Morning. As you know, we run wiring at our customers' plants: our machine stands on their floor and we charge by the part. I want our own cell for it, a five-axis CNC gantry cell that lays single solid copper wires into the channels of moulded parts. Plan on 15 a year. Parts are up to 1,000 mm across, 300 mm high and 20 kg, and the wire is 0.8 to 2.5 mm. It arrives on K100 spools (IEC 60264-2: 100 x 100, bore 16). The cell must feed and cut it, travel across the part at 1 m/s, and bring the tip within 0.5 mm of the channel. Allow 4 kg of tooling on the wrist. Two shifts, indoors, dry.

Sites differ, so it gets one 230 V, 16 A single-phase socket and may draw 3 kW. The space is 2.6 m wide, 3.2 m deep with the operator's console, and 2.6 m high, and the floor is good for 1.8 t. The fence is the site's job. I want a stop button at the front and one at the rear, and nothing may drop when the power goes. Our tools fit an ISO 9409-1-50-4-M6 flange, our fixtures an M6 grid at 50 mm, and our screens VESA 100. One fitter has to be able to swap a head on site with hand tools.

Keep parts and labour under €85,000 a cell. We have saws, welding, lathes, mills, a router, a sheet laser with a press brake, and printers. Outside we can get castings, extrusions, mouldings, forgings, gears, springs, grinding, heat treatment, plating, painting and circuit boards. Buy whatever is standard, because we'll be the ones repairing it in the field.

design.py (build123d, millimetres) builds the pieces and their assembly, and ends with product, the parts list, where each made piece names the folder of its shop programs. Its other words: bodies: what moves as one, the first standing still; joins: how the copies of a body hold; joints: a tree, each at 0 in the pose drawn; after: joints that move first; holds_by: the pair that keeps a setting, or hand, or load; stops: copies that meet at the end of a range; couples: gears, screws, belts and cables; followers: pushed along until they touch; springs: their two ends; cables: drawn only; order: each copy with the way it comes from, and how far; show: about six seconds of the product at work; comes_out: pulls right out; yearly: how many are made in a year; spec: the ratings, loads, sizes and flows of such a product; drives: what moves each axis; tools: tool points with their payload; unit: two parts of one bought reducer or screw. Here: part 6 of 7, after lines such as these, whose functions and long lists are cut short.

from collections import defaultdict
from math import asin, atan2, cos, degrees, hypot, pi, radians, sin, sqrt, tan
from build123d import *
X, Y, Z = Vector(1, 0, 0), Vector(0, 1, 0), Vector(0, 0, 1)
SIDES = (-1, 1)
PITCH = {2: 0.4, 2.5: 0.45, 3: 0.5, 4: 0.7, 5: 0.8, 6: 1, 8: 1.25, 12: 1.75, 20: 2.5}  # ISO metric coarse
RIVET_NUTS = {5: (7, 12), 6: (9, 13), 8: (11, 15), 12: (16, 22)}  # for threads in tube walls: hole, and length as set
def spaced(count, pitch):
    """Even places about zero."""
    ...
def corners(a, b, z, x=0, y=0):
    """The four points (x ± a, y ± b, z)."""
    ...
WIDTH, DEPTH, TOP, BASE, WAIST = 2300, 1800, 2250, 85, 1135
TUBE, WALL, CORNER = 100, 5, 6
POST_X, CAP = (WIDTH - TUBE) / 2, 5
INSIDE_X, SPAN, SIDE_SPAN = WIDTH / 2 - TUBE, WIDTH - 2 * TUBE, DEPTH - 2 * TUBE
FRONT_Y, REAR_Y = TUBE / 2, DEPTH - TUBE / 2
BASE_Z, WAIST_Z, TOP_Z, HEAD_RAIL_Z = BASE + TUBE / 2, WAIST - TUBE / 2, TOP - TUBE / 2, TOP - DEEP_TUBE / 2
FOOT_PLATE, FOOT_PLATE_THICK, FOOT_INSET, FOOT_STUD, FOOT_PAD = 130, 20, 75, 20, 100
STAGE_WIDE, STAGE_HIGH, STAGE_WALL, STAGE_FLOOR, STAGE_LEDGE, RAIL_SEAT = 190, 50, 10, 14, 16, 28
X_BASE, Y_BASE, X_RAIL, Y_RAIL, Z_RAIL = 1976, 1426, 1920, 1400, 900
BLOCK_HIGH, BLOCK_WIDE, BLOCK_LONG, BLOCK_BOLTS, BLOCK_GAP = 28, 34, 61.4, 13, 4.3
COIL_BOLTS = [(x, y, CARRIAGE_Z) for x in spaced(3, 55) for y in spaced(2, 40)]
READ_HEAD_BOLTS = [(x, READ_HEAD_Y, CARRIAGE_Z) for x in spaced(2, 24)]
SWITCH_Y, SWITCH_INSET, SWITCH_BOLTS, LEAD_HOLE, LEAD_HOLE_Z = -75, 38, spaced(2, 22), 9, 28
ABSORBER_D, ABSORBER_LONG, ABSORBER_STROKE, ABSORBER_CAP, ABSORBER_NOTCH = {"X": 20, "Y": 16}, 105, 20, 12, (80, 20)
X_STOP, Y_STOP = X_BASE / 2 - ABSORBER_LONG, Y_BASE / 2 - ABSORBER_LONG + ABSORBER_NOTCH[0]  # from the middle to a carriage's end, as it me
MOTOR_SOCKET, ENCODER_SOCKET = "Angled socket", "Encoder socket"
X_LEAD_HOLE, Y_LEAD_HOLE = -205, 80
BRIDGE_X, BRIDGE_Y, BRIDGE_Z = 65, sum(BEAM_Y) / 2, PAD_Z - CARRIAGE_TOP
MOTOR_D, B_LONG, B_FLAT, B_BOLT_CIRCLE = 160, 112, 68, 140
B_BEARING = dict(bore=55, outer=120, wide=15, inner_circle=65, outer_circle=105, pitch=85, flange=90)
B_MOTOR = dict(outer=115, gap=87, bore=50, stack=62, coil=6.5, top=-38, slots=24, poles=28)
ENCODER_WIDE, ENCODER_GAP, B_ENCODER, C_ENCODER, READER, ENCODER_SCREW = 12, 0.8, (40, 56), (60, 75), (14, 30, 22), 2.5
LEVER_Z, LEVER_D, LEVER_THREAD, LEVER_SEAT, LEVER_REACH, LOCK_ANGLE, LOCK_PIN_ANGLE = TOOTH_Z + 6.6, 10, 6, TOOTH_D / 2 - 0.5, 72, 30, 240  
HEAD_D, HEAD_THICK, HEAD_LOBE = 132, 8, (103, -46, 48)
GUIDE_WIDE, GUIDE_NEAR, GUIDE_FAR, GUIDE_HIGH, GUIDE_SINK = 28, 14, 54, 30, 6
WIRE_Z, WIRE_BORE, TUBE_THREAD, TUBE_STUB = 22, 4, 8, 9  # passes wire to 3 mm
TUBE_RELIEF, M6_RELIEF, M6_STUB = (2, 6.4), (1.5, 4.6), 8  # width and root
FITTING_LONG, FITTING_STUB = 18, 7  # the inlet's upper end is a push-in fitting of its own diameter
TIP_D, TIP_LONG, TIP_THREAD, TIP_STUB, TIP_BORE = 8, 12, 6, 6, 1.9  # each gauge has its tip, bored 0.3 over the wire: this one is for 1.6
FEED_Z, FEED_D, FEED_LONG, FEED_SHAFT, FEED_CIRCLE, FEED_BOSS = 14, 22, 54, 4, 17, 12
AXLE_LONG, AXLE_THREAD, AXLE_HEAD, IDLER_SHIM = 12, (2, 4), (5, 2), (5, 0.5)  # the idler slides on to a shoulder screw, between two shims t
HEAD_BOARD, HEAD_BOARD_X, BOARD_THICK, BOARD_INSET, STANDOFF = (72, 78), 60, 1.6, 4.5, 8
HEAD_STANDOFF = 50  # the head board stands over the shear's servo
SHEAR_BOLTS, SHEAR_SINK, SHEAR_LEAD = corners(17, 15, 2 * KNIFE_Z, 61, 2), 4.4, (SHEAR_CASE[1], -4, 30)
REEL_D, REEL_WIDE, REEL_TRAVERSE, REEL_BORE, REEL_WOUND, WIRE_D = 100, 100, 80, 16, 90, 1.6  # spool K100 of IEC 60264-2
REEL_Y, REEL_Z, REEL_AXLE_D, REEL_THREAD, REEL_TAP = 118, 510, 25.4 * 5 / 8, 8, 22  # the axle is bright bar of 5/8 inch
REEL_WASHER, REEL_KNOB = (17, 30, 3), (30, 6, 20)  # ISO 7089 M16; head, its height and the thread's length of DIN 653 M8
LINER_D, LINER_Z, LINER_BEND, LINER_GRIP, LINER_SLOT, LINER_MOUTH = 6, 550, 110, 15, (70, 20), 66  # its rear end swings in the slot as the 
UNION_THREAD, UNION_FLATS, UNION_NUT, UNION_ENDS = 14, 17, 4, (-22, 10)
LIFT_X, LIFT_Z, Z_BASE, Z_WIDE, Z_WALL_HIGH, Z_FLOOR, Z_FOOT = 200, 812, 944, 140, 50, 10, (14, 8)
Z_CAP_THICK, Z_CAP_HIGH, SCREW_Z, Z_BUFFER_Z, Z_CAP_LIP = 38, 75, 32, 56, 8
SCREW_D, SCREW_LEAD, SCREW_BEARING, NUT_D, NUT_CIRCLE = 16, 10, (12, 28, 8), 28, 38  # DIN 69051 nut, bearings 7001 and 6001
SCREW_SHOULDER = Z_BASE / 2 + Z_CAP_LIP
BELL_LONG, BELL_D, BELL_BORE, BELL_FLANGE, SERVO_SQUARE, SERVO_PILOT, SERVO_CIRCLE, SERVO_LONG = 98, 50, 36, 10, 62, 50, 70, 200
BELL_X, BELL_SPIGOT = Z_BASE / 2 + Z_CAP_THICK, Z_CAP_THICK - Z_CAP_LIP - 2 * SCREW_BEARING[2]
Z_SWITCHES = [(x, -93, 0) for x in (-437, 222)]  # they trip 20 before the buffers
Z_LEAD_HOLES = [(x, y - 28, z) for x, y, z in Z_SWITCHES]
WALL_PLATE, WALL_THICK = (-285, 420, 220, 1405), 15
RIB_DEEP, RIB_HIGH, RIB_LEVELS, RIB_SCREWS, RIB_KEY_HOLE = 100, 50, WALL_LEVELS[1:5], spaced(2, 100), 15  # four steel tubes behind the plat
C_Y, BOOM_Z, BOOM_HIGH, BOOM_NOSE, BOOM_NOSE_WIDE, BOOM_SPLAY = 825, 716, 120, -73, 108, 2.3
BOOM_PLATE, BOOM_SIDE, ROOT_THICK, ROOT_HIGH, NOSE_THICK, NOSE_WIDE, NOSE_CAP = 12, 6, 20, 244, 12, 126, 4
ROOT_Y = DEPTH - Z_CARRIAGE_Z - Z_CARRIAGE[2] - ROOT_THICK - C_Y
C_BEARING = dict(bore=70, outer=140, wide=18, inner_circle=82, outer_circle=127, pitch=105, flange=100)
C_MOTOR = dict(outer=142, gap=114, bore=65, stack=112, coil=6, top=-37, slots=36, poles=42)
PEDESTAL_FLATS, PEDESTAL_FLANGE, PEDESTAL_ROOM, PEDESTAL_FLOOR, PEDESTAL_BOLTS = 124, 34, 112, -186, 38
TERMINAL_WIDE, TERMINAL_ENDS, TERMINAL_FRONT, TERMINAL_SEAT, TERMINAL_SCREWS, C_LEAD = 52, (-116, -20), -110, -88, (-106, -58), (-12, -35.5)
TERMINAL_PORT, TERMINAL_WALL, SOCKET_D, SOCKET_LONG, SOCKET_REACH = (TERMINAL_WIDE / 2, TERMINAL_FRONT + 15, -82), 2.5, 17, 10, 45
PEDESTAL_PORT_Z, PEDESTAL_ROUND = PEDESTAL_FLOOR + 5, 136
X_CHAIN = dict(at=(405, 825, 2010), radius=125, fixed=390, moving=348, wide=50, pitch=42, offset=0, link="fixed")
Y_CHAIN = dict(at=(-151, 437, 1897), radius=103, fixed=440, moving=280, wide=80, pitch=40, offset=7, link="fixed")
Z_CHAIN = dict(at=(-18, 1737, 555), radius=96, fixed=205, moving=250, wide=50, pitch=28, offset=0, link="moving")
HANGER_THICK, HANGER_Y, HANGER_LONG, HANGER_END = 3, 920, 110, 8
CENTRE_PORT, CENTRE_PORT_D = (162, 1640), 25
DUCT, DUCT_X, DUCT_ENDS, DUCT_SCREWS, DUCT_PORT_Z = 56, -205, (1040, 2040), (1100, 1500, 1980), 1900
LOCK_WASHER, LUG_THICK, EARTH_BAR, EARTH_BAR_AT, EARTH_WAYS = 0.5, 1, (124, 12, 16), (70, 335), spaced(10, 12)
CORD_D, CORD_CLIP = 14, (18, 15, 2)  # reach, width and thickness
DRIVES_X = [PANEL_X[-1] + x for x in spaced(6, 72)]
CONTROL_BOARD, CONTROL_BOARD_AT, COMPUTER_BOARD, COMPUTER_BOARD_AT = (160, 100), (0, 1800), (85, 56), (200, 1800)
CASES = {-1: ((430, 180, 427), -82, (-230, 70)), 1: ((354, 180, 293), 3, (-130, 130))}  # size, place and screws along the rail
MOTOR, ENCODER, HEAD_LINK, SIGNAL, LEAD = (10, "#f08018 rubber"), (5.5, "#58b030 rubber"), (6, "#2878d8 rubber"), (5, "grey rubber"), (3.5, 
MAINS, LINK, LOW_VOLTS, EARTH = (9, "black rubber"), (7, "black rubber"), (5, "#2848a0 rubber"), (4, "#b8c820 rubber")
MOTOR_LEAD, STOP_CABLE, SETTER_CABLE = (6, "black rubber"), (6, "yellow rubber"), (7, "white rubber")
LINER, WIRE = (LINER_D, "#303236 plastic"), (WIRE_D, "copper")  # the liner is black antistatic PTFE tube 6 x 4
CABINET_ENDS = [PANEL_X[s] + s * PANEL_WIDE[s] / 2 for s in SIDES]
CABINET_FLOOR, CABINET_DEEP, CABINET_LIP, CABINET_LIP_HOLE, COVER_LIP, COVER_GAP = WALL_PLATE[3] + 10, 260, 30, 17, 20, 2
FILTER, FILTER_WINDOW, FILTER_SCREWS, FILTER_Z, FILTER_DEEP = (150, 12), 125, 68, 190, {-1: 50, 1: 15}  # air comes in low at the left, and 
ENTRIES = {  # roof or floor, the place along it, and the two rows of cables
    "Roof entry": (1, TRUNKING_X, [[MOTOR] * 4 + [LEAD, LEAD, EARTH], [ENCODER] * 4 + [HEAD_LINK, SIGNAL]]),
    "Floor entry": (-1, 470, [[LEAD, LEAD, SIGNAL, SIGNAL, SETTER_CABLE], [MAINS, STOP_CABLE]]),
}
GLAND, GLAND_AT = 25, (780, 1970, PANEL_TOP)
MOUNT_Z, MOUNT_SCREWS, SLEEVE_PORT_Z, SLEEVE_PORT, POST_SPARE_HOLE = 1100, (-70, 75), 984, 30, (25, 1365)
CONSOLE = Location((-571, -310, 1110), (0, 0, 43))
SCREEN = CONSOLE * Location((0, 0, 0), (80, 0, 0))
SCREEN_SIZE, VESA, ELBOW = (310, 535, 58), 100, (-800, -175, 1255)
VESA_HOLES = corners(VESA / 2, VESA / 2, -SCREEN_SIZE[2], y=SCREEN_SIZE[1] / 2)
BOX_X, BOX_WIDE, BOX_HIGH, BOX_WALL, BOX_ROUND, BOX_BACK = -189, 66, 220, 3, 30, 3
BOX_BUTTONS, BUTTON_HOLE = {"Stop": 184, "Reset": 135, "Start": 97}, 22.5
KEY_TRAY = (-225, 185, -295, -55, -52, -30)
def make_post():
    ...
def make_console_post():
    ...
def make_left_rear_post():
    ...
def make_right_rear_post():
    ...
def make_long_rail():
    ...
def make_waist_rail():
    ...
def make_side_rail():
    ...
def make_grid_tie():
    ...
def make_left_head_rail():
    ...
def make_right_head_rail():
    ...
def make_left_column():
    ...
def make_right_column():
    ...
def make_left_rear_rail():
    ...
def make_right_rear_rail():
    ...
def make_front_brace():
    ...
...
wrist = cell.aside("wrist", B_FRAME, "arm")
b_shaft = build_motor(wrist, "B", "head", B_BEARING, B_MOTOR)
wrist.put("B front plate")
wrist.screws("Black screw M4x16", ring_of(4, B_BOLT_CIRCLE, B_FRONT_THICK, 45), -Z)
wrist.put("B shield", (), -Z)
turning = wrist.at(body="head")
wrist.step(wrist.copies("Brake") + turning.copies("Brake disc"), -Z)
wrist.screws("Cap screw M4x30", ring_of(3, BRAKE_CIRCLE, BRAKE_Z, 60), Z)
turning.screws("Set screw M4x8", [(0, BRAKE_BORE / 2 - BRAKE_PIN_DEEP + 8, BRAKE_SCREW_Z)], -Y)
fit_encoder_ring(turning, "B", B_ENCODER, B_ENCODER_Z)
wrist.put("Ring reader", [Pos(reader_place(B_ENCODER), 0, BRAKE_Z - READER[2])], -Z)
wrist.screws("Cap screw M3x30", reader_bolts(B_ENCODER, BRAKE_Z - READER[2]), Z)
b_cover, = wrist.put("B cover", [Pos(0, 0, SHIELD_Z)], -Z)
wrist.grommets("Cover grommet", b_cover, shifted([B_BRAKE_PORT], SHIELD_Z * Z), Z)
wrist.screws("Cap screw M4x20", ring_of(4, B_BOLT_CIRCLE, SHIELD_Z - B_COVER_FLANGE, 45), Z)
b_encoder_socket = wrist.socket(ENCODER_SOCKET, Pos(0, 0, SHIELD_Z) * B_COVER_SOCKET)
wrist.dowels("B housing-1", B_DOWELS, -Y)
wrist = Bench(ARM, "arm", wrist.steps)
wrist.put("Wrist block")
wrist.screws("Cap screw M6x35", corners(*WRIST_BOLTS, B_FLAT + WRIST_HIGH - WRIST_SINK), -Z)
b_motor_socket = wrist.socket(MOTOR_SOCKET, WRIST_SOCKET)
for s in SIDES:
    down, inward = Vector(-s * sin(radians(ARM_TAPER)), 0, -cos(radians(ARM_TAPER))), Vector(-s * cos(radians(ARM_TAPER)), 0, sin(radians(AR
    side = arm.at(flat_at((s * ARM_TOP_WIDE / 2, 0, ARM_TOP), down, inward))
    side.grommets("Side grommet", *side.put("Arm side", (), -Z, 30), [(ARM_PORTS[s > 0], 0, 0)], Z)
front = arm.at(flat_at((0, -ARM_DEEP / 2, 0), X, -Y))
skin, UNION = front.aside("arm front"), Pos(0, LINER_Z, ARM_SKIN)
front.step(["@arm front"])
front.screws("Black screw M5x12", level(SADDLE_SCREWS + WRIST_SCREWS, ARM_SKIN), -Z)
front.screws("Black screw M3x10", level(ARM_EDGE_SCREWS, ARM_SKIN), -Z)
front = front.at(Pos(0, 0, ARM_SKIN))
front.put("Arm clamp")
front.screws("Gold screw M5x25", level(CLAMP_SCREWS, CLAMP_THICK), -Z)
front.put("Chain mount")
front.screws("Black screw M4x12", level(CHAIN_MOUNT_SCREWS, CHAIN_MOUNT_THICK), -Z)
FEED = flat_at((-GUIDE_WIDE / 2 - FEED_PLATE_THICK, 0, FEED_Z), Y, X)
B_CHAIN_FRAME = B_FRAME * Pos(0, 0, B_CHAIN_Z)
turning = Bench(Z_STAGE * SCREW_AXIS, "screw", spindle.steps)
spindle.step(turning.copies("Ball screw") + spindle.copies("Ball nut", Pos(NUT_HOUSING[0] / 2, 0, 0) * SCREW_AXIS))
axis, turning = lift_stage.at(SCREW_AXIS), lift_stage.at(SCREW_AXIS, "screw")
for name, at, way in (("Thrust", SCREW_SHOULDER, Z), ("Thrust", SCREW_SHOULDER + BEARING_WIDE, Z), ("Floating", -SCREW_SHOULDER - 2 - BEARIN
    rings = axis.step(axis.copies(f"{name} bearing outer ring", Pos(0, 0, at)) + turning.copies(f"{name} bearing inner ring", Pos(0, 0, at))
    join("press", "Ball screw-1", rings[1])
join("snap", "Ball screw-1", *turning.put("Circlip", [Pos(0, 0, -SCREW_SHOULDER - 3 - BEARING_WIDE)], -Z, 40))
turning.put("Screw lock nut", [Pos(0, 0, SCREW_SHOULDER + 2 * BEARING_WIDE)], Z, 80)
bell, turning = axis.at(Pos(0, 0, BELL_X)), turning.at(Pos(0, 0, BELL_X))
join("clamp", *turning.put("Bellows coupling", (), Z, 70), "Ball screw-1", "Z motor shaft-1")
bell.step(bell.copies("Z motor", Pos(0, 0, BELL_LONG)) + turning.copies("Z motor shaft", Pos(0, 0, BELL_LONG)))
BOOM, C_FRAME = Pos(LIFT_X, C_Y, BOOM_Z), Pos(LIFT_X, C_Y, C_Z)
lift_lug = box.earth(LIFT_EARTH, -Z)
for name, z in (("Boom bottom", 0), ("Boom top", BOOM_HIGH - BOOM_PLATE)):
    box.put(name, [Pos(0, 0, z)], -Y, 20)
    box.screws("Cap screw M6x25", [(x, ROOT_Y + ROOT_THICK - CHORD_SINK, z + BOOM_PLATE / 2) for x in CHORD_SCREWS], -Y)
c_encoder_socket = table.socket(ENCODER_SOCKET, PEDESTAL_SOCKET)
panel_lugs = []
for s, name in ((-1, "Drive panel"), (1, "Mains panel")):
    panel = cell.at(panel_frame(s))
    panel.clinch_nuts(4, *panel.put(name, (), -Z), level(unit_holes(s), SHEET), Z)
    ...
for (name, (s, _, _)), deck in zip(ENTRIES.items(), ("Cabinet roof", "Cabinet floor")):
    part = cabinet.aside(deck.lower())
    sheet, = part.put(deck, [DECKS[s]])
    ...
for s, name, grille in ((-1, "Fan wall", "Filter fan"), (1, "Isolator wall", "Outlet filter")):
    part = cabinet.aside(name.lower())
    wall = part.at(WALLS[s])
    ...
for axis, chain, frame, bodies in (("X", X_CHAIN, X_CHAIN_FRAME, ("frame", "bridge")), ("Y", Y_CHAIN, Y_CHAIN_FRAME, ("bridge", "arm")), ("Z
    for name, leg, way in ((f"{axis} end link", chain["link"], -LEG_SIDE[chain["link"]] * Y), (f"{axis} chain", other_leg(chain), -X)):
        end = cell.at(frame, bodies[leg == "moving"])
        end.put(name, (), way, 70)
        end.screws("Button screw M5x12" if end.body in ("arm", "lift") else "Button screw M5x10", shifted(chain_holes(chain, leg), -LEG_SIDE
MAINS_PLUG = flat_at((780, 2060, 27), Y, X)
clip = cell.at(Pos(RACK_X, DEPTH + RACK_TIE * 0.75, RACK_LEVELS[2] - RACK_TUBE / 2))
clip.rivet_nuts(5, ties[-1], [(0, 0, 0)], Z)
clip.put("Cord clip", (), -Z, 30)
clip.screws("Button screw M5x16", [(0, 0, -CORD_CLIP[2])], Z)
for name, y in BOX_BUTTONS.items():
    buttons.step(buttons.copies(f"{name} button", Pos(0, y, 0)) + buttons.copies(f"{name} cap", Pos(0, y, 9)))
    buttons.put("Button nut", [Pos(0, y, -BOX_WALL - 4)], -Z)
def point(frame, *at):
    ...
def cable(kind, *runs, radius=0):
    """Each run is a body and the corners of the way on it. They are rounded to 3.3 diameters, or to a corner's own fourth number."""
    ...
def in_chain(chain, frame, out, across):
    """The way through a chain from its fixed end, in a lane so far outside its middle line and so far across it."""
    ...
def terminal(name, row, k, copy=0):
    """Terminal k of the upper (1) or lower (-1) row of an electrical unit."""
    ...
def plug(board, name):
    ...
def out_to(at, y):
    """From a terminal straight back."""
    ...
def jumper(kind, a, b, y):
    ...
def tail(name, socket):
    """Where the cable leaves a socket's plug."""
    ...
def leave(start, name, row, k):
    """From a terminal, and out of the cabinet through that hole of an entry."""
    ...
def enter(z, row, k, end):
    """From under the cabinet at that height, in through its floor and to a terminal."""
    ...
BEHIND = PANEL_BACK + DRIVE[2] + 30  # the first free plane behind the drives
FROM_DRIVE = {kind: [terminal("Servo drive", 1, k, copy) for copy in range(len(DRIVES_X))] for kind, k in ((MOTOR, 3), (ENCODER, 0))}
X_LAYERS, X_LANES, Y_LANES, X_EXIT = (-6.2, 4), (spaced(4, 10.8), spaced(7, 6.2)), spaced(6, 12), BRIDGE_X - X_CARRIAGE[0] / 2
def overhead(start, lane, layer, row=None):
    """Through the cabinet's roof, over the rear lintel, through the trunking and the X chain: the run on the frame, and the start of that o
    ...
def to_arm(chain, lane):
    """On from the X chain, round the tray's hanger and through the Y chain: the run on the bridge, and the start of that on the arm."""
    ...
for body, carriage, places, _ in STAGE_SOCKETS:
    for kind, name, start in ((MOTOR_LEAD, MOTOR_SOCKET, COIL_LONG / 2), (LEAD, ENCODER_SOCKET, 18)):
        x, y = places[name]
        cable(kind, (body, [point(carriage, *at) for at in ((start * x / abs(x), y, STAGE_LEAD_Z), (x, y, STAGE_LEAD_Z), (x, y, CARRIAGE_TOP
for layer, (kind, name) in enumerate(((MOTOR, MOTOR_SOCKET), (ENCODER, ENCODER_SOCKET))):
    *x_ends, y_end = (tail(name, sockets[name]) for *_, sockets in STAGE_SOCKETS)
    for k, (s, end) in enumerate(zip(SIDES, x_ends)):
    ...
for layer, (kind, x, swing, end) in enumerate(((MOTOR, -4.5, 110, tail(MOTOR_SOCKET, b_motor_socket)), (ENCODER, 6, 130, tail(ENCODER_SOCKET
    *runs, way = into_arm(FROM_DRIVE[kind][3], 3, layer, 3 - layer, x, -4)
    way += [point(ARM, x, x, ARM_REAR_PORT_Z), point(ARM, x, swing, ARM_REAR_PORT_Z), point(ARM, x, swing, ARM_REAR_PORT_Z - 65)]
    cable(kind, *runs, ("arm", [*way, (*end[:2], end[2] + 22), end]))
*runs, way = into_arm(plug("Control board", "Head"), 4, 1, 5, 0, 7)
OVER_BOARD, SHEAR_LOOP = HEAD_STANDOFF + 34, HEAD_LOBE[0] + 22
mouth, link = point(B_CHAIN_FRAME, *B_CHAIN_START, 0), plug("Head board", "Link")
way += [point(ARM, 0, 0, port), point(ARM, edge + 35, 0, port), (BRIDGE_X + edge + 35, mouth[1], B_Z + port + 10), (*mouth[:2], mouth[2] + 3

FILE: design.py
cable(HEAD_LINK, *runs, ("arm", way), ("head", [point(B_CHAIN_FRAME * B_CHAIN_END, 14, 0, 0), point(HEAD, HEAD_LOBE[0] + 12, 5, -HEAD_THICK - 20), point(HEAD, HEAD_LOBE[0] + 12, 5, OVER_BOARD),
                                                (link[0], link[1] - 25, link[2]), link]))
for name, y in (("Encoder", 4), ("Motor", -4)):
    back, end = FEED.position.X - FEED_LONG, plug("Head board", name)
    over = point(HEAD, back - 10, y, OVER_BOARD - 10)
    cable((2.5, "grey rubber"), ("head", [point(HEAD, back, y, FEED_Z), point(HEAD, back - 10, y, FEED_Z), over, (end[0], over[1], end[2]), end]))
end, over = plug("Head board", "Shear"), point(HEAD, SHEAR_LOOP, SHEAR_LEAD[1], OVER_BOARD)
cable(SIGNAL, ("head", [point(HEAD, *SHEAR_LEAD), point(HEAD, SHEAR_LOOP, *SHEAR_LEAD[1:]), over, (end[0], over[1], end[2]), end]))

# The wire runs off the reel's top into a short liner, which reaches back through the arm from the union. A second liner loops from the union to the inlet, with the slack for B's whole range
inner_stop, outer_stop = (point(front.frame * UNION, 0, 0, z) for z in (UNION_ENDS[0] + LINER_GRIP, UNION_ENDS[1] - LINER_GRIP))
(x, y, z), liner_mouth = point(PLACES["Inlet fitting"][0], 0, 0, FITTING_LONG), point(ARM, 0, LINER_MOUTH, LINER_Z)
cable(WIRE, ("arm", [point(ARM, 0, REEL_Y, REEL_Z + (REEL_WOUND + WIRE_D) / 2), liner_mouth]))
cable(LINER, ("arm", [liner_mouth, inner_stop]))
cable(LINER, ("arm", [outer_stop, (x, y - 2 * LINER_BEND, outer_stop[2]), (x, y - 2 * LINER_BEND, z + LINER_BEND), (x, y - LINER_BEND, z + LINER_BEND)]), ("head", [(x, y, z), (x, y, z - LINER_GRIP)]), radius=LINER_BEND)

# Limit switches
fixed_run, chain = overhead(plug("Control board", "Y limits"), 5, 1)
(_, y, z), end, beside = chain[-1], terminal("Junction box", 1, 0), HANGER_Y + HANGER_LONG / 2 + 25
cable(SIGNAL, fixed_run, ("bridge", [*chain, (X_EXIT + 35, y, z), (X_EXIT + 35, beside, z), (X_EXIT + 35, beside, end[2] + 40), (*end[:2], end[2] + 40), end]))


def switch_lead(stage, stop, hole, s):
    """Along the stage's wall from a limit switch, and out at the hole."""
    y, x = SWITCH_Y - 5, hole + 2 * s
    return [point(stage, s * (stop - SWITCH_INSET - 6), y, LEAD_HOLE_Z), (*point(stage, x, y, LEAD_HOLE_Z), 6), point(stage, x, -STAGE_WIDE / 2 - 40, LEAD_HOLE_Z)]


for k, s in enumerate(SIDES):
    end = terminal("Junction box", 1, 2 + k)
    cable(LEAD, ("bridge", [*switch_lead(Y_STAGE, Y_STOP, Y_LEAD_HOLE, s), (*end[:2], end[2] + 60), end]))
    way, (*inside, (x, y, z)) = switch_lead(X_STAGES[1], X_STOP, X_LEAD_HOLE, s), leave(plug("Control board", "X limits"), "Roof entry", 0, 4 + k)
    cable(LEAD, ("frame", [*way, (way[-1][0], REAR_Y - 60, z), (way[-1][0], y - 80, z), (x, y - 80, z), (x, y, z), *inside[::-1]]))
    (x, y, _), hole, back = Z_SWITCHES[k], point(Z_STAGE, *Z_LEAD_HOLES[k]), DEPTH + WALL_THICK + RIB_DEEP + 20 + 8 * k
    cable(LEAD, ("frame", [point(Z_STAGE, x, y - 8, 20), (hole[0], DEPTH - 20, hole[2]), (hole[0], back, hole[2]), (hole[0], back, CABINET_FLOOR - 60),
                           *enter(CABINET_FLOOR - 60, 0, k, plug("Control board", "Z limits"))]))


# Z and C motors
def to_lift(start, plane, lane, rise):
    """Through the centre panel, down the duct and through the Z chain: the run on the frame, and the start of that on the lift."""
    x, y, z, chain = DUCT_X + lane, DEPTH - DUCT / 2 - rise, DUCT_PORT_Z + rise, in_chain(Z_CHAIN, Z_CHAIN_FRAME, rise, -2 * lane)
    up_x, up_y, up_z = chain[-1]
    down = [*out_to(start, plane), (x, plane, z), (x, y, z), (x, y, DUCT_ENDS[0] - 40), (*chain[0][:2], chain[0][2] + 90), *chain]
    return ("frame", down), [(up_x, up_y, up_z + 40), (up_x, up_y, BOOM_Z + ROOT_HIGH + 50)]


wall_x, front, port_z = TERMINAL_PORT
for s, kind, off, lane in ((-1, MOTOR, 3.5, (-3.5, 0)), (1, ENCODER, -6, (5, -2.8))):
    start, (x, z), far = FROM_DRIVE[kind][4], CENTRE_PORT, BEHIND + 46 + 5 * s
    end = point(Z_STAGE, BELL_X + BELL_LONG + SERVO_PLUGS[1], LIFT_X - x, SCREW_Z - 5 * s)
    cable(kind, ("frame", [*out_to(start, far), (x, far, z + off), (x, end[1], z + off), end]))
    (down, way), x, deck = to_lift(FROM_DRIVE[kind][5], far + 22, *lane), LIFT_X - 6 * s, BOOM_Z + BOOM_HIGH + 6
    way += [(x, ROOT_Y + C_Y - 250, way[-1][2]), (x, C_Y + 520, deck), (x, C_Y + 240, deck)]
    side, end = MOTOR_D / 2 + 30, tail(ENCODER_SOCKET, c_encoder_socket)
    last = [point(C_FRAME, *p) for p in ((side, 60, port_z), (side, front, port_z), (wall_x + SOCKET_REACH, front, port_z))] if kind is MOTOR else \
           [(end[0] + 25, end[1] + 45, end[2] + 50), (end[0] + 25, *end[1:]), end]
    cable(kind, down, ("lift", way + last))
x, z = C_LEAD
cable(MOTOR_LEAD, ("lift", [point(C_FRAME, *p) for p in ((wall_x - SOCKET_LONG, front, port_z), (x, front, port_z), (x, front - 3, z), (x, 4 - C_MOTOR["outer"] / 2, z))]), radius=18)
cable(LEAD, ("lift", [point(C_FRAME, x, y, PEDESTAL_PORT_Z) for x, y in ((reader_place(C_ENCODER), READER[1] / 2), (reader_place(C_ENCODER) - 6, 32), (0, 40), (0, PEDESTAL_FLATS / 2))]))


# Mains, 24 V and the stop circuit
def from_isolator(kind, row, k, end):
    x, y, z = terminal("Isolator", row, k)
    cable(kind, ("frame", [(x, y, z), (x - 35, y, z), (x - 35, y, end[2]), (end[0], y, end[2]), end]))


inlet, cord_end = terminal("Isolator", 1, 0), point(MAINS_PLUG, 0, 0, 128)
x, y, z = point(clip.frame, -CORD_CLIP[0], 0, -CORD_CLIP[2] - CORD_D / 2)
cable((CORD_D, "black rubber"), ("frame", [cord_end, (1030, *cord_end[1:]), (1040, 2000, 400), (1005, 2000, 1130), (1110, 2090, 2075), (x, y + 65, z), (x, GLAND_AT[1], z), (*GLAND_AT[:2], z),
                                           (*GLAND_AT[:2], inlet[2]), inlet]))
from_isolator(MAINS, -1, 1, terminal("Mains filter", -1, 0))
for kind, a, b, y in ((MAINS, ("Mains filter", 1, 1), ("Breaker", 1, 1), -65), (MAINS, ("Breaker", -1, 1), ("Contactor", 1, 1, 1), -50),
                      (MAINS, ("Contactor", -1, 1, 1), ("Contactor", -1, 1), -50), (MAINS, ("Contactor", 1, 1), ("Servo drive", -1, 0, 5), 58), (MAINS, ("Breaker", -1, 3), ("Power supply", 1, 3), -12),
                      (LINK, ("Power supply", 1, 0), ("Branch protector", 1, 0), -22), (LOW_VOLTS, ("Branch protector", -1, 0), ("Safety relay", -1, 0), -32),
                      (LEAD, ("Safety relay", 1, 3), ("Contactor", 1, 0), -40), (LEAD, ("Safety relay", 1, 2), ("Contactor", 1, 0, 1), -35),
                      (LEAD, ("Safety relay", 1, 1), ("Servo drive", 1, 2, 5), 80), (LINK, ("Brake resistor", -1, 1), ("Servo drive", -1, 3), -5),
                      (LOW_VOLTS, ("Branch protector", -1, 1), ("Servo drive", -1, 1, 5), 35)):
    jumper(kind, terminal(*a), terminal(*b), BEHIND + y)
for k in range(len(DRIVES_X) - 1):
    jumper(LINK, terminal("Servo drive", -1, 0, k), terminal("Servo drive", -1, 3, k + 1), BEHIND)
    jumper(SIGNAL, terminal("Servo drive", 1, 1, k), terminal("Servo drive", 1, 2, k + 1), BEHIND - 8)
for kind, name, at, y in ((LOW_VOLTS, "Supply", terminal("Branch protector", -1, 2), -45), (HEAD_LINK, "Safety", terminal("Safety relay", 1, 0), -20), (SIGNAL, "Drives", terminal("Servo drive", 1, 1, 5), -8),
                          (SIGNAL, "Computer", point(PLACES["Computer board"][0], 0, -COMPUTER_BOARD[1] / 2 + 5, BOARD_THICK), -115)):
    jumper(kind, plug("Control board", name), at, BEHIND + y)
x, y, z = point(PLACES["Filter fan"][0], 52, 52, -FILTER_DEEP[-1])

cable(LEAD, ("frame", [*out_to(terminal("Branch protector", -1, 3), BEHIND + 84), (x + 30, BEHIND + 84, z), (x + 30, y, z), (x, y, z)]))
CASE_BACKS = {s: [point(PLACES[name][0], -s * (CASES[s][0][0] / 2 - 25), 10 + CASES[s][0][1], -40 * k) for k in range(1, 5)] for s, name in ((-1, "Computer"), (1, "Backup supply"))}
jumper(MAINS, CASE_BACKS[1][1], CASE_BACKS[-1][3], BEHIND + 55)
for kind, start, row, k, end in ((MAINS, CASE_BACKS[1][0], 1, 0, terminal("Breaker", -1, 0)), (SIGNAL, CASE_BACKS[-1][0], 0, 2, point(PLACES["Computer board"][0], 32, 0, 15))):
    plane, z = BEHIND + 70 + 10 * k, CABINET_FLOOR - 130 - 10 * k
    cable(kind, ("frame", [*out_to(start, plane), (start[0], plane, z), *enter(z, row, k, end)]))
gland, beside, z = point(PLACES["Stop station"][0], 0, -34, 13), (INSIDE_X + CABINET_ENDS[1]) / 2, WAIST + 30
cable(STOP_CABLE, ("frame", [gland, (*gland[:2], WAIST - 70), (beside, gland[1], WAIST - 70), (beside, gland[1], z), (beside, BEHIND, z), *enter(z, 1, 1, terminal("Safety relay", -1, 3))]))

# Earth: each wire has a terminal of its own on the bar, and a lug of its own. The arm's comes from a second stud on the bridge
bar_ways = [point(PLACES["Earth bar"][0], x, 0, EARTH_BAR[2]) for x in EARTH_WAYS]
drive_lug, mains_lug, wall_lug = panel_lugs
from_isolator(EARTH, 1, 3, bar_ways[1])
cable(EARTH, ("frame", [*out_to(bar_ways[0], wall_lug[1]), (bar_ways[0][0], *wall_lug[1:]), wall_lug]))
for way, end, y in zip(bar_ways[2:], (mains_lug, terminal("Mains filter", -1, 3), terminal("Power supply", -1, 0), frame_lug, drive_lug, terminal("Servo drive", -1, 2)), (-120, -90, -110, -28, 26, 31)):
    jumper(EARTH, way, end, BEHIND + y)
fixed_run, chain = overhead(bar_ways[8], 6, 1, 0)
(_, y, z), (first, second) = chain[-1], bridge_lugs
x = first[0] - 20
cable(EARTH, fixed_run, ("bridge", [*chain, (x, y, z), (x, first[1] + 20, z), (x, first[1] + 20, BRIDGE_Z + 6), (x, first[1], BRIDGE_Z + 6), (first[0] - 8, first[1], BRIDGE_Z + 3), first]))
bridge_run, onward = to_arm([second, (second[0] - 10, second[1], BRIDGE_Z + 4), (second[0] - 60, second[1], BRIDGE_Z + 12)], 4)
(x, _, z), y, low = onward[-1], arm_lug[1] + 25, arm_lug[2] - 50
cable(EARTH, bridge_run, ("arm", [*onward, (x, y, z), (x + 10, y, low), (arm_lug[0], y, low), (*arm_lug[:2], low), arm_lug]))
down, way = to_lift(bar_ways[9], BEHIND + 80, 4.5, 3)
cable(EARTH, down, ("lift", [*way, (*lift_lug[:2], way[-1][2]), lift_lug]))

# Console and tool setter
along_left, behind_screen = -INSIDE_X + 8, -SCREEN_SIZE[2] - 75
SLEEVE = [(*p, 75) for p in (point(SCREEN, BOX_X, 116, behind_screen), (-815, -130, 1035), (-950, -125, 850), (-1070, -115, 810), (-POST_X, -85, SLEEVE_PORT_Z))]
cable((24, "black rubber"), ("frame", [point(SCREEN, BOX_X, 116, -SCREEN_SIZE[2] - BOX_BACK), *SLEEVE, (-POST_X, 20, SLEEVE_PORT_Z)]))
for k, (kind, start) in enumerate(((MAINS, [(-60, 120, -SCREEN_SIZE[2]), (-60, 120, behind_screen)]), (SIGNAL, [(BOX_X, BOX_BUTTONS["Stop"], -44), (BOX_X, BOX_BUTTONS["Stop"] - 20, -52), (BOX_X, 116, -52)]))):
    z, port_z = WAIST - TUBE - 10 - 12 * k, SLEEVE_PORT_Z - 8 * k + 3
    last = [(along_left, BEHIND + 90, WAIST + 60), *enter(WAIST + 60, 0, 3, terminal("Safety relay", -1, 2))] if k else out_to(CASE_BACKS[-1][1], BEHIND + 90)[::-1]
    cable(kind, ("frame", [*[point(SCREEN, *p) for p in start], *SLEEVE, (-POST_X, 20, SLEEVE_PORT_Z), (-POST_X, TUBE - 30, port_z), (-POST_X, TUBE + 80, port_z), (along_left, TUBE + 260, z),
                           (along_left, BEHIND + 90, z), *last]))
start, z = point(PLACES["Setter plug"][0], 0, 0, 92), WAIST_Z  # its first tie is at the left post, which leaves it 1.3 m to reach the bed with
cable(SETTER_CABLE, ("frame", [start, (start[0] + 90, *start[1:]), (start[0] + 190, TUBE + 6, WAIST + 8), (start[0] + 190, TUBE + 6, z), (along_left, TUBE + 6, z), (along_left, DEPTH - TUBE - 40, z),
                               (along_left + 30, DEPTH - TUBE - 40, WAIST + 30), (along_left + 30, BEHIND, WAIST + 30), *enter(WAIST + 30, 0, 4, plug("Control board", "Setter"))]))
ADAPTER = Pos(-645, -330, 900)
up_to_screen = [[point(SCREEN, x, -30, -45), point(SCREEN, x, 48, -24)] for x in (100, 120)]
cable(LEAD, ("frame", [*[point(CONSOLE, *p) for p in ((-20, -124, KEY_TRAY[5] + 8), (-20, -90, KEY_TRAY[5] + 10), (-170, -30, KEY_TRAY[5] + 30), (-170, 10, KEY_TRAY[4] - 40))],
                       (-505, -330, 995), (-625, -345, 750), (-620, -345, 650), (-520, -340, 530), (-590, -330, 560), point(ADAPTER, 0, 0, -230), point(ADAPTER, 0, 0, -90)]), radius=40)
for d, ends in ((13, (-90, -60)), (24, (-60, 0))):
    cable((d, LEAD[1]), ("frame", [point(ADAPTER, 0, 0, z) for z in ends]))
cable(SIGNAL[:1] + LEAD[1:], ("frame", [point(ADAPTER, 0, 0, 0), point(ADAPTER, 0, 0, 110), *up_to_screen[0]]), radius=40)
cable(LEAD, ("frame", [point(CONSOLE, 246, -177, KEY_TRAY[4] + 22), point(CONSOLE, 215, -60, KEY_TRAY[4] + 22), *up_to_screen[1]]), radius=40)

# ======== What each piece is
STEEL, ALUMINIUM, SECTION, GALVANISED = "structural steel S355", "aluminium 6061-T6", "aluminium 6063-T6", "galvanised steel DX51D"
PAINT, CLEAR, BLACK, GOLD, CARBON, BRIGHT = "#b2c2cc paint", "aluminium", "#26282b anodised aluminium", "#e09a14 anodised aluminium", "#303236 anodised aluminium", "zinc steel"
MADE = {
    (STEEL, PAINT): ["Post", "Console post", "Left rear post", "Right rear post", "Long rail", "Waist rail", "Side rail", "Grid tie", "Left head rail", "Right head rail", "Left column", "Right column",
                     "Left rear rail", "Right rear rail", "Front brace", "Side brace", "Long knee", "Low knee", "Short knee", "Post cap", "Foot plate", "Rack post", "Rack rail", "Rack tie",
                     "Beam tube", "Beam pad", "Beam cap", "Beam bracket", "Gusset"],
    (STEEL, BRIGHT): ["Chain bracket", "Z chain bracket", "Hanger rail", "Wall rib"],
    (SECTION, CLEAR): ["X base", "Y base", "Z base", "Z cover"],
    (ALUMINIUM, BLACK): ["End plate", "X carriage", "Y carriage", "Wrist block", "Chain mount", "B housing", "B shield", "B cover", "B front plate", "Pedestal", "Z cap", "Bearing cover", "Nose plate", "Idler yoke", "Box back"],
    (ALUMINIUM, CARBON): ["Arm front", "Arm back", "Arm side", "Boom top", "Boom bottom"],
    (ALUMINIUM, "#4a5054 anodised aluminium"): ["Nose cap"],
    (ALUMINIUM, "#85878c anodised aluminium"): ["Boom side"],
    (ALUMINIUM, GOLD): ["Arm saddle", "Arm clamp"],
    (ALUMINIUM, CLEAR): ["C housing", "Seal ring", "Bed", "Head plate", "Guide block", "Feed plate", "Bell housing", "Z carriage", "Nut housing", "Wall plate", "Root plate"],
    ("aluminium 7075-T6", CLEAR): ["B shaft", "Master plate", "Coupling hub", "Leaf ring"],
    ("aluminium 7075-T6", "#74766e anodised aluminium"): ["C shaft"],
    ("aluminium 5052-H32", CLEAR): ["Tray hanger", "Chain tray", "Chain keeper"],
    ("alloy steel 42CrMo4", "blackened steel"): ["Lock ring", "Feed roller"],
    ("stainless steel 303", "stainless steel"): ["Lock lever", "Inlet tube", "Stop rod", "Reel axle"],
    ("stainless steel 304", "stainless steel"): ["Release lever"],
    ("brass C360", "brass"): ["Nozzle", "Nozzle tip"],
    ("spring steel", "steel"): ["Idler spring", "Reel spring"],
    (GALVANISED, BRIGHT): ["Drive panel", "Mains panel", "Centre panel", "Cabinet floor", "Cabinet roof", "Fan wall", "Isolator wall", "Cabinet cover"],
    ("PA12", "black plastic"): ["Terminal cover", "Button box"],
    ("FR4", "black"): ["Head board"],
    ("FR4", "green"): ["Control board"],
    ("case-hardening steel 16MnCr5", "nickel"): ["Shear block"],
    ("stainless steel 420", "ground steel"): ["Shear knife"],
    (SECTION, BLACK): ["Reel bracket"],
}
PIECES = {name: {"folder": name.lower().replace(" ", "_"), "material": material, "finish": finish} for (material, finish), names in MADE.items() for name in names}


def thread(points, way, d, long, male=False, pitch=None):
    return [{"male": male, "d": d, "pitch": pitch or PITCH[d], "from": list(Vector(p)), "to": list(Vector(p) + Vector(way) * long)} for p in points]


def buy(name, what, material, finish, grams, threads=None):
    PIECES[name] = {"bought": what, "material": material, "finish": finish, "grams": grams, **({"threads": threads} if threads else {})}


ORIGIN = [(0, 0, 0)]
for name in ("Inlet tube", "Nozzle"):
    PIECES[name]["threads"] = thread([(0, 0, -TUBE_RELIEF[0])], -Z, TUBE_THREAD, TUBE_STUB - TUBE_RELIEF[0], True)
for name in ("Guide block", "Shear block"):
    PIECES[name]["threads"] = thread([(0, GUIDE_FAR, WIRE_Z)], -Y, TUBE_THREAD, TUBE_STUB + 2)
PIECES["Inlet tube"]["threads"] += thread([(0, 0, INLET_LONG)], -Z, TUBE_THREAD, FITTING_TAP)
PIECES["Nozzle"]["threads"] += thread([(0, 0, NOZZLE_LONG)], -Z, TIP_THREAD, TIP_TAP)
for name, stub in (("Lock lever", M6_STUB), ("Stop rod", M6_STUB), ("Nozzle tip", TIP_STUB)):
    PIECES[name]["threads"] = thread([(0, 0, -M6_RELIEF[0])], -Z, 6, stub - M6_RELIEF[0], True)
PIECES["Lock ring"]["threads"] = thread([(-LEVER_SEAT, 0, LEVER_Z)], X, LEVER_THREAD, M6_STUB + 2)
SCREW_KINDS = {"Cap screw": ("ISO4762", "stainless steel"), "Button screw": ("ISO7380", "stainless steel"), "Black screw": ("ISO7380", "blackened steel"), "Gold screw": ("ISO7380", "gold"),
               "Set screw": ("ISO4026", "blackened steel"), "Hex bolt": ("ISO4017", BRIGHT), "Clinch nut": ("CLINCH", BRIGHT)}
for name in PLACES:
    kind, _, size = name.rpartition(" ")
    if kind in SCREW_KINDS:
        PIECES[name] = {"bought": f"{SCREW_KINDS[kind][0]} {size}", "finish": SCREW_KINDS[kind][1]}
for name, standard in {"Foot nut": "ISO4032 M20", "Duct nut": "ISO4032 M5", "Heavy dowel": "ISO2338 8x20", "Dowel": "ISO2338 6x16", "Small dowel": "ISO2338 4x12", "Flange dowel": "ISO2338 6x12", "Box insert": "INSERT M3x4", "Idler inner ring": "BEARING 623",
                       "Idler outer ring": "BEARING 623", "Floating bearing inner ring": "BEARING 6001", "Floating bearing outer ring": "BEARING 6001",
                       "Reel washer": "ISO7089 M16", "Reel stud": "STUD M5x16", "Reel nut": "ISO7040 M5", "Axle screw, thread lock": "ISO4762 M8x20"}.items():
    PIECES[name] = {"bought": standard}
for size, (hole, long) in RIVET_NUTS.items():
    buy(f"Rivet nut M{size}", f"countersunk rivet nut M{size}, knurled", "steel", BRIGHT, round((hole ** 2 - size ** 2) * long / 180, 1), thread([(0, 0, -long)], Z, size, size))
buy("Large washer", "hardened clamping washer M12, 35 x 5, DIN 6340", "steel", BRIGHT, 32)
buy("Foot pad", "levelling foot M20 x 100, base 100, 1500 kg", "steel", "#f0b000 paint", 420)
buy("Foot stud", "levelling foot M20 x 100, base 100, 1500 kg", "steel", BRIGHT, 310, thread([(0, 0, 24)], Z, FOOT_STUD, 106, True))
for name, long in (("X rail", X_RAIL), ("Y rail", Y_RAIL), ("Z rail", Z_RAIL)):
    buy(name, f"profile rail 15, {long} long", "bearing steel", "ground steel", round(1.45 * long))
buy("Rail block", "profile rail carriage 15, standard, preloaded, 11.4 kN", "bearing steel", "ground steel", 180, thread(corners(BLOCK_BOLTS, BLOCK_BOLTS, BLOCK_HIGH), -Z, 4, 5))
LINEAR_MOTOR = "iron-core linear motor, 200 N, 500 N peak, 230 V, 3 A, with thermistor"
buy("Magnet track", LINEAR_MOTOR + ": magnet track 192", "steel with neodymium magnets", "#1c1d20 plastic", 830)
buy("Motor coil", LINEAR_MOTOR + ": coil", "potted copper and iron", "black plastic", 1500, thread(COIL_BOLTS, -Z, 5, 10))
buy("X scale", "absolute tape scale, self-adhesive, 1900 long", "stainless steel", "stainless steel", 45)
buy("Y scale", "absolute tape scale, self-adhesive, 1380 long", "stainless steel", "stainless steel", 33)
buy("Read head", "optical read head, absolute, 0.1 um, 5 V", "aluminium", "black plastic", 30, thread(READ_HEAD_BOLTS, -Z, 3, 6))
buy("Limit switch", "inductive limit switch 24 V, NC, 4 mm on all metals, 38 high", "PBT", "black plastic", 15)
buy("Lift switch", "inductive limit switch 24 V, NC, 4 mm on all metals, 52 high", "PBT", "grey plastic", 18)
buy("Buffer", "rubber buffer 20 x 15, tapped M6", "rubber NR", "black rubber", 12, thread(ORIGIN, Z, 6, 9))
for axis, joules, grams in (("X", 50, 130), ("Y", 30, 80)):
    what = f"hydraulic shock absorber {ABSORBER_D[axis]} x {ABSORBER_LONG}, self-compensating, stroke {ABSORBER_STROKE}, {joules} J a stroke, to 3 m/s, tapped M6"
    buy(f"{axis} absorber", what, "steel", "blackened steel", grams, thread(ORIGIN, Z, 6, 12))
    buy(f"{axis} plunger", what, "steel", "blackened steel", 15)
buy(MOTOR_SOCKET, "keyed motor connector M17, angled flange socket with its plug, 3 + PE 630 V 20 A and 4 signal poles", "zinc", "nickel", 75)
buy(ENCODER_SOCKET, "keyed encoder connector M12, angled flange socket with its plug, 8 poles, screened, 30 V", "zinc", "nickel", 32)
for axis, bearing, motor, torque, grams in (("B", B_BEARING, B_MOTOR, 10, (631, 369, 1530, 260, 1350, 70)), ("C", C_BEARING, C_MOTOR, 40, (880, 620, 4530, 320, 4200, 130))):
    what = "bolted crossed roller bearing {bore} x {outer} x {wide}".format(**bearing)
    buy(f"{axis} outer ring", what, "bearing steel", "ground steel", grams[0])
    buy(f"{axis} inner ring", what, "bearing steel", "ground steel", grams[1], thread(bearing_bolts(bearing, "inner", 0), -Z, 5, bearing["wide"]))
    what = "frameless torque motor {outer} x {stack}, bore {bore}, ".format(**motor) + f"{torque} N m, 230 V, with thermistor"
    buy(f"{axis} stator", what, "laminated silicon steel", "steel", grams[2])
    buy(f"{axis} windings", what, "copper, potted", "copper", grams[3])
    buy(f"{axis} rotor", what, "steel with neodymium magnets", "nickel", grams[4])
    ring = B_ENCODER if axis == "B" else C_ENCODER
    buy(f"{axis} encoder ring", f"absolute ring scale {ring[1]}, 26 bit, with a clamping hub", "stainless steel", "stainless steel", grams[5], thread([(0, ring[1] / 2, ENCODER_SCREW)], -Y, 3, (ring[1] - ring[0]) / 2))
buy("Ring reader", "optical read head for a ring scale, absolute, 5 V", "aluminium", "black plastic", 22)
buy("Brake", "spring-applied hollow-shaft brake 12 N m, 24 V 18 W, bore 45", "steel", "blackened steel", 780, thread(reader_bolts(B_ENCODER, BRAKE_Z), Z, 3, 10))
buy("Brake disc", "spring-applied hollow-shaft brake 12 N m, 24 V 18 W, bore 45", "steel", "steel", 210, thread([(0, 28, BRAKE_SCREW_Z)], -Y, 4, 5.5))
buy("Shaft seal", "rotary shaft seal 100 x 120 x 10, type A, NBR", "rubber NBR", "black rubber", 45)
buy("Thrust washer", "sintered bronze thrust washer 65 x 90 x 3", "sintered bronze", "bronze", 62)
for name, grams in (("Needle cage", 82), ("Needle washer", 24)):
    buy(name, "needle thrust bearing AXK 6590, 65 x 90 x 5 with its two washers", "bearing steel", "ground steel", grams)
buy("Tool dowel", "bullet-nose dowel pin 4 x 12 with a p6 shank, hardened and ground", "steel", "ground steel", 1.1)
buy("Tommy bar", "tommy bar 6 x 150, DIN 900", "hardened steel", BRIGHT, 33)
buy("Roller tyre", "polyurethane roller tyre 10 x 14 x 8, 90 Shore A", "polyurethane rubber", "black rubber", 0.7)
buy("Wave spring", "wave spring for a shaft of 65, 80 across, free height 6, 300 N at 3", "spring steel", "steel", 14)
buy("Feed motor", "planetary gear motor 22 mm with encoder, 24 V 0.9 A, 400 rpm, 0.3 N m", "steel", "stainless steel", 105, thread([(x, 0, 0) for x in spaced(2, FEED_CIRCLE)], -Z, 2.5, 4))
buy("Feed shaft", "planetary gear motor 22 mm with encoder, 24 V 0.9 A, 400 rpm, 0.3 N m", "steel", "ground steel", 4)
SHEAR_SERVO = "geared bus servo 42 x 46 x 62 with driver and absolute encoder, RS-485, 24 V 0.8 A, 30 rpm, 3 N m, 9 N m peak at 2.4 A, hollow output with D bore 8"
buy("Shear servo", SHEAR_SERVO, "aluminium and steel", BLACK, 230)
buy("Shear output", SHEAR_SERVO, "steel", "ground steel", 30)
buy("Wire reel", "spool K100, IEC 60264-2, with 100 m of soft copper wire 1.6", "ABS", "black plastic", 1920)
buy("Reel knob", "knurled thumb screw M8 x 20, low, head 30 x 6, DIN 653", "steel", "blackened steel", 40, thread(ORIGIN, -Z, REEL_THREAD, REEL_KNOB[2], True))
buy("Inlet fitting", "push-in fitting M8, 6 mm tube, straight, round body with inner hexagon 4", "brass", "nickel", 11, thread(ORIGIN, -Z, TUBE_THREAD, FITTING_STUB, True))
buy("Liner union", "push-in bulkhead union M14 x 1, 6 mm tube, bore 4", "PBT", "#303236 plastic", 7, thread(ORIGIN, -Z, UNION_THREAD, -UNION_ENDS[0] - 6, True, 1))
buy("Union nut", "panel nut M14 x 1", "brass", "nickel", 3, thread(ORIGIN, Z, UNION_THREAD, UNION_NUT, False, 1))
buy("Shoulder screw", "shoulder screw 4 x 20, M3", "steel", "stainless steel", 3.2, thread(ORIGIN, -Z, 3, 7, True))
buy("Idler axle", "shoulder screw 3 f9 x 12, M2", "steel", "stainless steel", 1, thread(ORIGIN, -Z, *AXLE_THREAD, True))
buy("Idler shim", "shim ring 3 x 5 x 0.5", "stainless steel", "stainless steel", 0.05)
buy("Tube plug", "ribbed end plug for tube 50 x 50 x 2.6 to 4", "polyethylene", "black plastic", 14)
buy("Pivot screw", "shoulder screw 4 x 2.5, M3", "steel", "stainless steel", 1.4, thread(ORIGIN, -Z, 3, 7, True))
buy("Small standoff", "hexagon standoff M2.5 x 8, male and female", "brass", "nickel", 1.3, thread(ORIGIN, -Z, 2.5, 6, True) + thread([(0, 0, STANDOFF)], -Z, 2.5, 6))
buy("Standoff", "hexagon standoff M3 x 8, male and female", "brass", "nickel", 1.6, thread(ORIGIN, -Z, 3, 6, True) + thread([(0, 0, STANDOFF)], -Z, 3, 6))
buy("Long standoff", "hexagon standoff M3 x 50, male and female", "brass", "nickel", 11, thread(ORIGIN, -Z, 3, 6, True) + thread([(0, 0, HEAD_STANDOFF)], -Z, 3, 6))
BALL_SCREW = "ball screw and nut 16 x 10, thread 960 long, 10.8 kN"
buy("Ball screw", BALL_SCREW, "bearing steel", "bright steel", 1500, thread([(0, 0, -SCREW_SHOULDER)], Z, SCREW_D, 2 * SCREW_SHOULDER, True, SCREW_LEAD) + thread([(0, 0, SCREW_SHOULDER + 16)], Z, 12, 12, True, 1))
buy("Ball nut", BALL_SCREW, "bearing steel", "grey steel", 230, thread([(0, 0, -47)], Z, SCREW_D, 57, False, SCREW_LEAD))
for ring, grams in (("inner", 6), ("outer", 14)):
    buy(f"Thrust bearing {ring} ring", "angular contact bearing 7001, 12 x 28 x 8, 30 degrees, sealed, of a matched pair, 6.6 kN axial", "bearing steel", "ground steel", grams)
buy("Screw lock nut", "precision lock nut M12 x 1", "steel", "blackened steel", 12, thread(ORIGIN, Z, 12, 8, False, 1))
buy("Circlip", "external circlip 12, DIN 471", "spring steel", "blackened steel", 0.5)
buy("Bellows coupling", "bellows coupling 30 x 46 with clamp hubs, bores 10 and 14, 10 N m", "aluminium", "aluminium", 55)
SERVO = "AC servo motor 60 mm, 600 W, 230 V, 1.91 N m, 3000 rpm, with 24 V holding brake of 4 N m and absolute encoder"
buy("Z motor", SERVO, "aluminium, copper and iron", "#2a2d31 paint", 2300)
buy("Z motor shaft", SERVO, "steel", "ground steel", 80)
for name, chain, grams in (("X chain", X_CHAIN, 800), ("Y chain", Y_CHAIN, 950), ("Z chain", Z_CHAIN, 560)):
    buy(name, "cable chain 30 x {wide}, bend radius {radius}".format(**chain), "PA6-GF30", "#202226 plastic", grams)
    buy(name.replace("chain", "end link"), "mounting bracket with tie comb for a cable chain 30 x {wide}".format(**chain), "PA6-GF30", "#202226 plastic", chain["wide"] * 0.8)
buy("B chain", "cable chain 20 x 29 with reverse bend", "PA6-GF30", "#2e3338 plastic", 120)
buy("B end link", "mounting bracket with brass inserts for a cable chain 20 x 29", "PA6-GF30", "#2e3338 plastic", 5, thread(B_CHAIN_MOVING, -Z, 4, B_LINK_THICK))
buy("Top trunking", "steel cable trunking 75 x 75", "galvanised steel", "#55585c paint", 2900)
buy("Cable duct", "slotted wiring duct 56 x 56", "PVC", "grey plastic", 520)
for name, what, grams, finish in (("Servo drive", "servo drive 230 V, 6 A, 18 A peak, with safe torque off and brake output", 1300, "#30343a plastic"), ("Brake resistor", "braking resistor 50 ohm 200 W with thermal cut-out", 700, "aluminium"),
                                  ("Branch protector", "electronic circuit protector 24 V, four branches of 1, 2, 4 and 6 A", 180, "light grey plastic"), ("Mains filter", "mains filter 230 V 16 A", 480, "aluminium"),
                                  ("Breaker", "circuit breakers 230 V, C16 and C4, in a housing", 380, "light grey plastic"), ("Safety relay", "two-channel safety relay 24 V, contacts 6 A, instant and delayed by 1 s", 260, "yellow plastic"),
                                  ("Contactor", "contactor 230 V 18 A, coil 24 V", 490, "grey plastic"), ("Power supply", "enclosed power supply 24 V 350 W, 14.6 A", 760, "aluminium"),
                                  ("Junction box", "sensor junction box 24 V, 8 ports", 220, "light grey plastic")):
    buy(name, what, "mixed", finish, grams)
for name, (hole, bore, wall) in GROMMETS.items():
    buy(name, f"push-in cable bush with a barb, bore {bore}, for a hole of {hole} in a wall of {wall}", "rubber", "black rubber", hole / 8)
buy("Isolator", "lockable mains isolator 230 V 25 A, with earth terminal", "mixed", "grey plastic", 260, thread(ISOLATOR_BOLTS, Z, 4, 10))
buy("Isolator handle", "rotary handle with plate and shaft, for a padlock", "PA6", "red plastic", 60)
buy("Filter fan", "filter fan 24 V 5 W, 150 x 150, 65 m3/h, with finger guard", "ABS", "light grey plastic", 480)
buy("Outlet filter", "outlet filter 150 x 150, with its mat", "ABS", "light grey plastic", 150)
for name, (_, _, rows) in ENTRIES.items():
    buy(name, f"split cable entry frame with strain relief, and rubber grommets for {sum(map(len, rows))} cables", "PA6 and rubber", "black plastic", 95)
buy("Cord gland", "cable gland M25 x 1.5 with strain relief, for a cord of 11 to 17", "PA6", "black plastic", 18, thread(ORIGIN, -Z, GLAND, 10, True, 1.5))
buy("Gland nut", "lock nut M25 x 1.5", "PA6", "black plastic", 3, thread(ORIGIN, Z, GLAND, 6, False, 1.5))
buy("Earth bar", "earth bar with ten screw terminals for 2.5 mm2", "brass", "brass", 190)
buy("Motor socket", "keyed motor connector M17, straight panel socket with its plug, 3 + PE 630 V 20 A and 4 signal poles", "zinc", "nickel", 60, thread(ORIGIN, -Z, SOCKET_D, SOCKET_LONG, True, 1))
buy("Socket nut", "panel nut M17 x 1", "brass", "nickel", 3, thread(ORIGIN, Z, SOCKET_D, 3, False, 1))
buy("Earth lug", "ring terminal M4, 2.5 mm2", "copper", "tin", 0.4)
buy("Toothed washer", "serrated lock washer M4, DIN 6798 A", "spring steel", BRIGHT, 0.1)
buy("Cord clip", "rubber-lined cord grip, P-clip for a cord of 14", "steel", BRIGHT, 12)
buy("Mains plug", "industrial plug 230 V 16 A, IEC 60309, with cord grip", "PA6", "blue plastic", 130)
buy("Computer board", "single-board computer 5 V 3 A", "FR4", "green plastic", 60)
buy("Computer", "industrial PC 230 V 300 W", "steel", "#1d2126 paint", 11000, thread(case_holes(-1), -Z, 6, 12))
buy("Backup supply", "uninterruptible power supply 230 V 700 VA", "steel", "#1d2126 paint", 12000, thread(case_holes(1), -Z, 6, 12))
buy("Stop station", "boxed emergency stop 24 V, 2 NC, with cable gland", "PC", "yellow plastic", 150)
buy("Station mushroom", "boxed emergency stop 24 V, 2 NC, with cable gland", "PC", "red plastic", 15)

for name, what, colour in (("Stop", "emergency stop button 22 mm, 40 mm head, 2 NC", "red"), ("Reset", "lit push button 22 mm, blue, 1 NO", "#1a78f0"), ("Start", "lit push button 22 mm, green, 1 NO", "#14c8a8")):
    buy(f"{name} button", what, "zinc and PA6", "chrome", 55, thread(ORIGIN, -Z, 22, 14, True, 1.5))
    buy(f"{name} cap", what, "PC", f"{colour} plastic", 8)
buy("USB socket", "USB panel socket 22 mm", "PA6", "black plastic", 18, thread(ORIGIN, -Z, 22, 24, True, 1.5))
buy("Button nut", "panel nut M22 x 1.5", "brass", "nickel", 7, thread(ORIGIN, Z, 22, 4, False, 1.5))
for name, finish, grams in (("Tool setter", "#d8504a paint", 420), ("Setter probe", "stainless steel", 180), ("Setter plug", "black plastic", 40)):
    buy(name, "tool tip setter 24 V, with its plug", "aluminium", finish, grams)
for name, grams in (("Console mount", 1100), ("Console arm", 2900), ("Console carrier", 5200)):
    buy(name, "sit-stand arm for screen and keyboard, with friction pivots", "aluminium and ABS", "#eceeee plastic", grams)
buy("Screen", "24 inch touch screen 24 V 25 W, VESA 100", "ABS and glass", "#38383a plastic", 3600, thread(VESA_HOLES, Z, 4, 10))
buy("Keyboard", "USB keyboard", "ABS", "black plastic", 500)
buy("Mouse", "USB mouse", "ABS", "black plastic", 90)


def placed(name, piece):
    return [place * piece for place in PLACES[name]]


if __name__ == "__main__":
    assembly = Compound(children=[
        *placed("Console post", make_console_post()),  # Console post
        *placed("Post", make_post()),  # Post
        *placed("Left rear post", make_left_rear_post()),  # Left rear post
        *placed("Right rear post", make_right_rear_post()),  # Right rear post
        *placed("Long rail", make_long_rail()),  # Long rail
        *placed("Side rail", make_side_rail()),  # Side rail
        *placed("Grid tie", make_grid_tie()),  # Grid tie
        *placed("Left head rail", make_left_head_rail()),  # Left head rail
        *placed("Right head rail", make_right_head_rail()),  # Right head rail
        *placed("Waist rail", make_waist_rail()),  # Waist rail
        *placed("Left column", make_left_column()),  # Left column
        *placed("Right column", make_right_column()),  # Right column
        *placed("Left rear rail", make_left_rear_rail()),  # Left rear rail
        *placed("Right rear rail", make_right_rear_rail()),  # Right rear rail
        *placed("Front brace", make_front_brace()),  # Front brace
        *placed("Side brace", make_side_brace()),  # Side brace
        *placed("Long knee", make_long_knee()),  # Long knee
        *placed("Short knee", make_short_knee()),  # Short knee
        *placed("Low knee", make_low_knee()),  # Low knee
        *placed("Post cap", make_post_cap()),  # Post cap
        *placed("Foot plate", make_foot_plate()),  # Foot plate
        *placed("Rack tie", make_rack_tie()),  # Rack tie
        *placed("Rack post", make_rack_post()),  # Rack post
        *placed("Rack rail", make_rack_rail()),  # Rack rail
        *placed("Beam tube", make_beam_tube()),  # Beam tube
        *placed("Beam pad", make_beam_pad()),  # Beam pad
        *placed("Beam cap", make_beam_cap()),  # Beam cap
        *placed("Beam bracket", make_beam_bracket()),  # Beam bracket
        *placed("Gusset", make_gusset()),  # Gusset
        *placed("X base", make_x_base()),  # X base
        *placed("X carriage", make_x_carriage()),  # X carriage
        *placed("End plate", make_end_plate()),  # End plate
        *placed("Y base", make_y_base()),  # Y base
        *placed("Y carriage", make_y_carriage()),  # Y carriage
        *placed("B housing", make_b_housing()),  # B housing
        *placed("B shaft", make_b_shaft()),  # B shaft
        *placed("B front plate", make_b_front_plate()),  # B front plate
        *placed("B shield", make_b_shield()),  # B shield
        *placed("B cover", make_b_cover()),  # B cover
        *placed("Wrist block", make_wrist_block()),  # Wrist block
        *placed("Arm saddle", make_arm_saddle()),  # Arm saddle
        *placed("Arm back", make_arm_back()),  # Arm back
        *placed("Arm side", make_arm_side()),  # Arm side
        *placed("Arm front", make_arm_front()),  # Arm front
        *placed("Arm clamp", make_arm_clamp()),  # Arm clamp
        *placed("Chain mount", make_chain_mount()),  # Chain mount
        *placed("Reel bracket", make_reel_bracket()),  # Reel bracket
        *placed("Reel axle", make_reel_axle()),  # Reel axle
        *placed("Reel spring", make_reel_spring()),  # Reel spring
        *placed("Master plate", make_master_plate()),  # Master plate
        *placed("Leaf ring", make_leaf_ring()),  # Leaf ring
        *placed("Coupling hub", make_coupling_hub()),  # Coupling hub
        *placed("Lock ring", make_lock_ring()),  # Lock ring
        *placed("Lock lever", make_lock_lever()),  # Lock lever
        *placed("Head plate", make_head_plate()),  # Head plate
        *placed("Guide block", make_guide_block()),  # Guide block
        *placed("Shear block", make_shear_block()),  # Shear block
        *placed("Shear knife", make_shear_knife()),  # Shear knife
        *placed("Feed plate", make_feed_plate()),  # Feed plate
        *placed("Feed roller", make_feed_roller()),  # Feed roller
        *placed("Idler yoke", make_idler_yoke()),  # Idler yoke
        *placed("Release lever", make_release_lever()),  # Release lever
        *placed("Idler spring", make_idler_spring()),  # Idler spring
        *placed("Inlet tube", make_inlet_tube()),  # Inlet tube
        *placed("Nozzle", make_nozzle()),  # Nozzle
        *placed("Nozzle tip", make_nozzle_tip()),  # Nozzle tip
        *placed("Head board", make_head_board()),  # Head board
        *placed("Wall plate", make_wall_plate()),  # Wall plate
        *placed("Wall rib", make_wall_rib()),  # Wall rib
        *placed("Z base", make_z_base()),  # Z base
        *placed("Nut housing", make_nut_housing()),  # Nut housing
        *placed("Z carriage", make_z_carriage()),  # Z carriage
        *placed("Z cap", make_z_cap()),  # Z cap
        *placed("Z cover", make_z_cover()),  # Z cover
        *placed("Stop rod", make_stop_rod()),  # Stop rod
        *placed("Bearing cover", make_bearing_cover()),  # Bearing cover
        *placed("Bell housing", make_bell_housing()),  # Bell housing
        *placed("Root plate", make_root_plate()),  # Root plate
        *placed("Boom bottom", make_boom_bottom()),  # Boom bottom
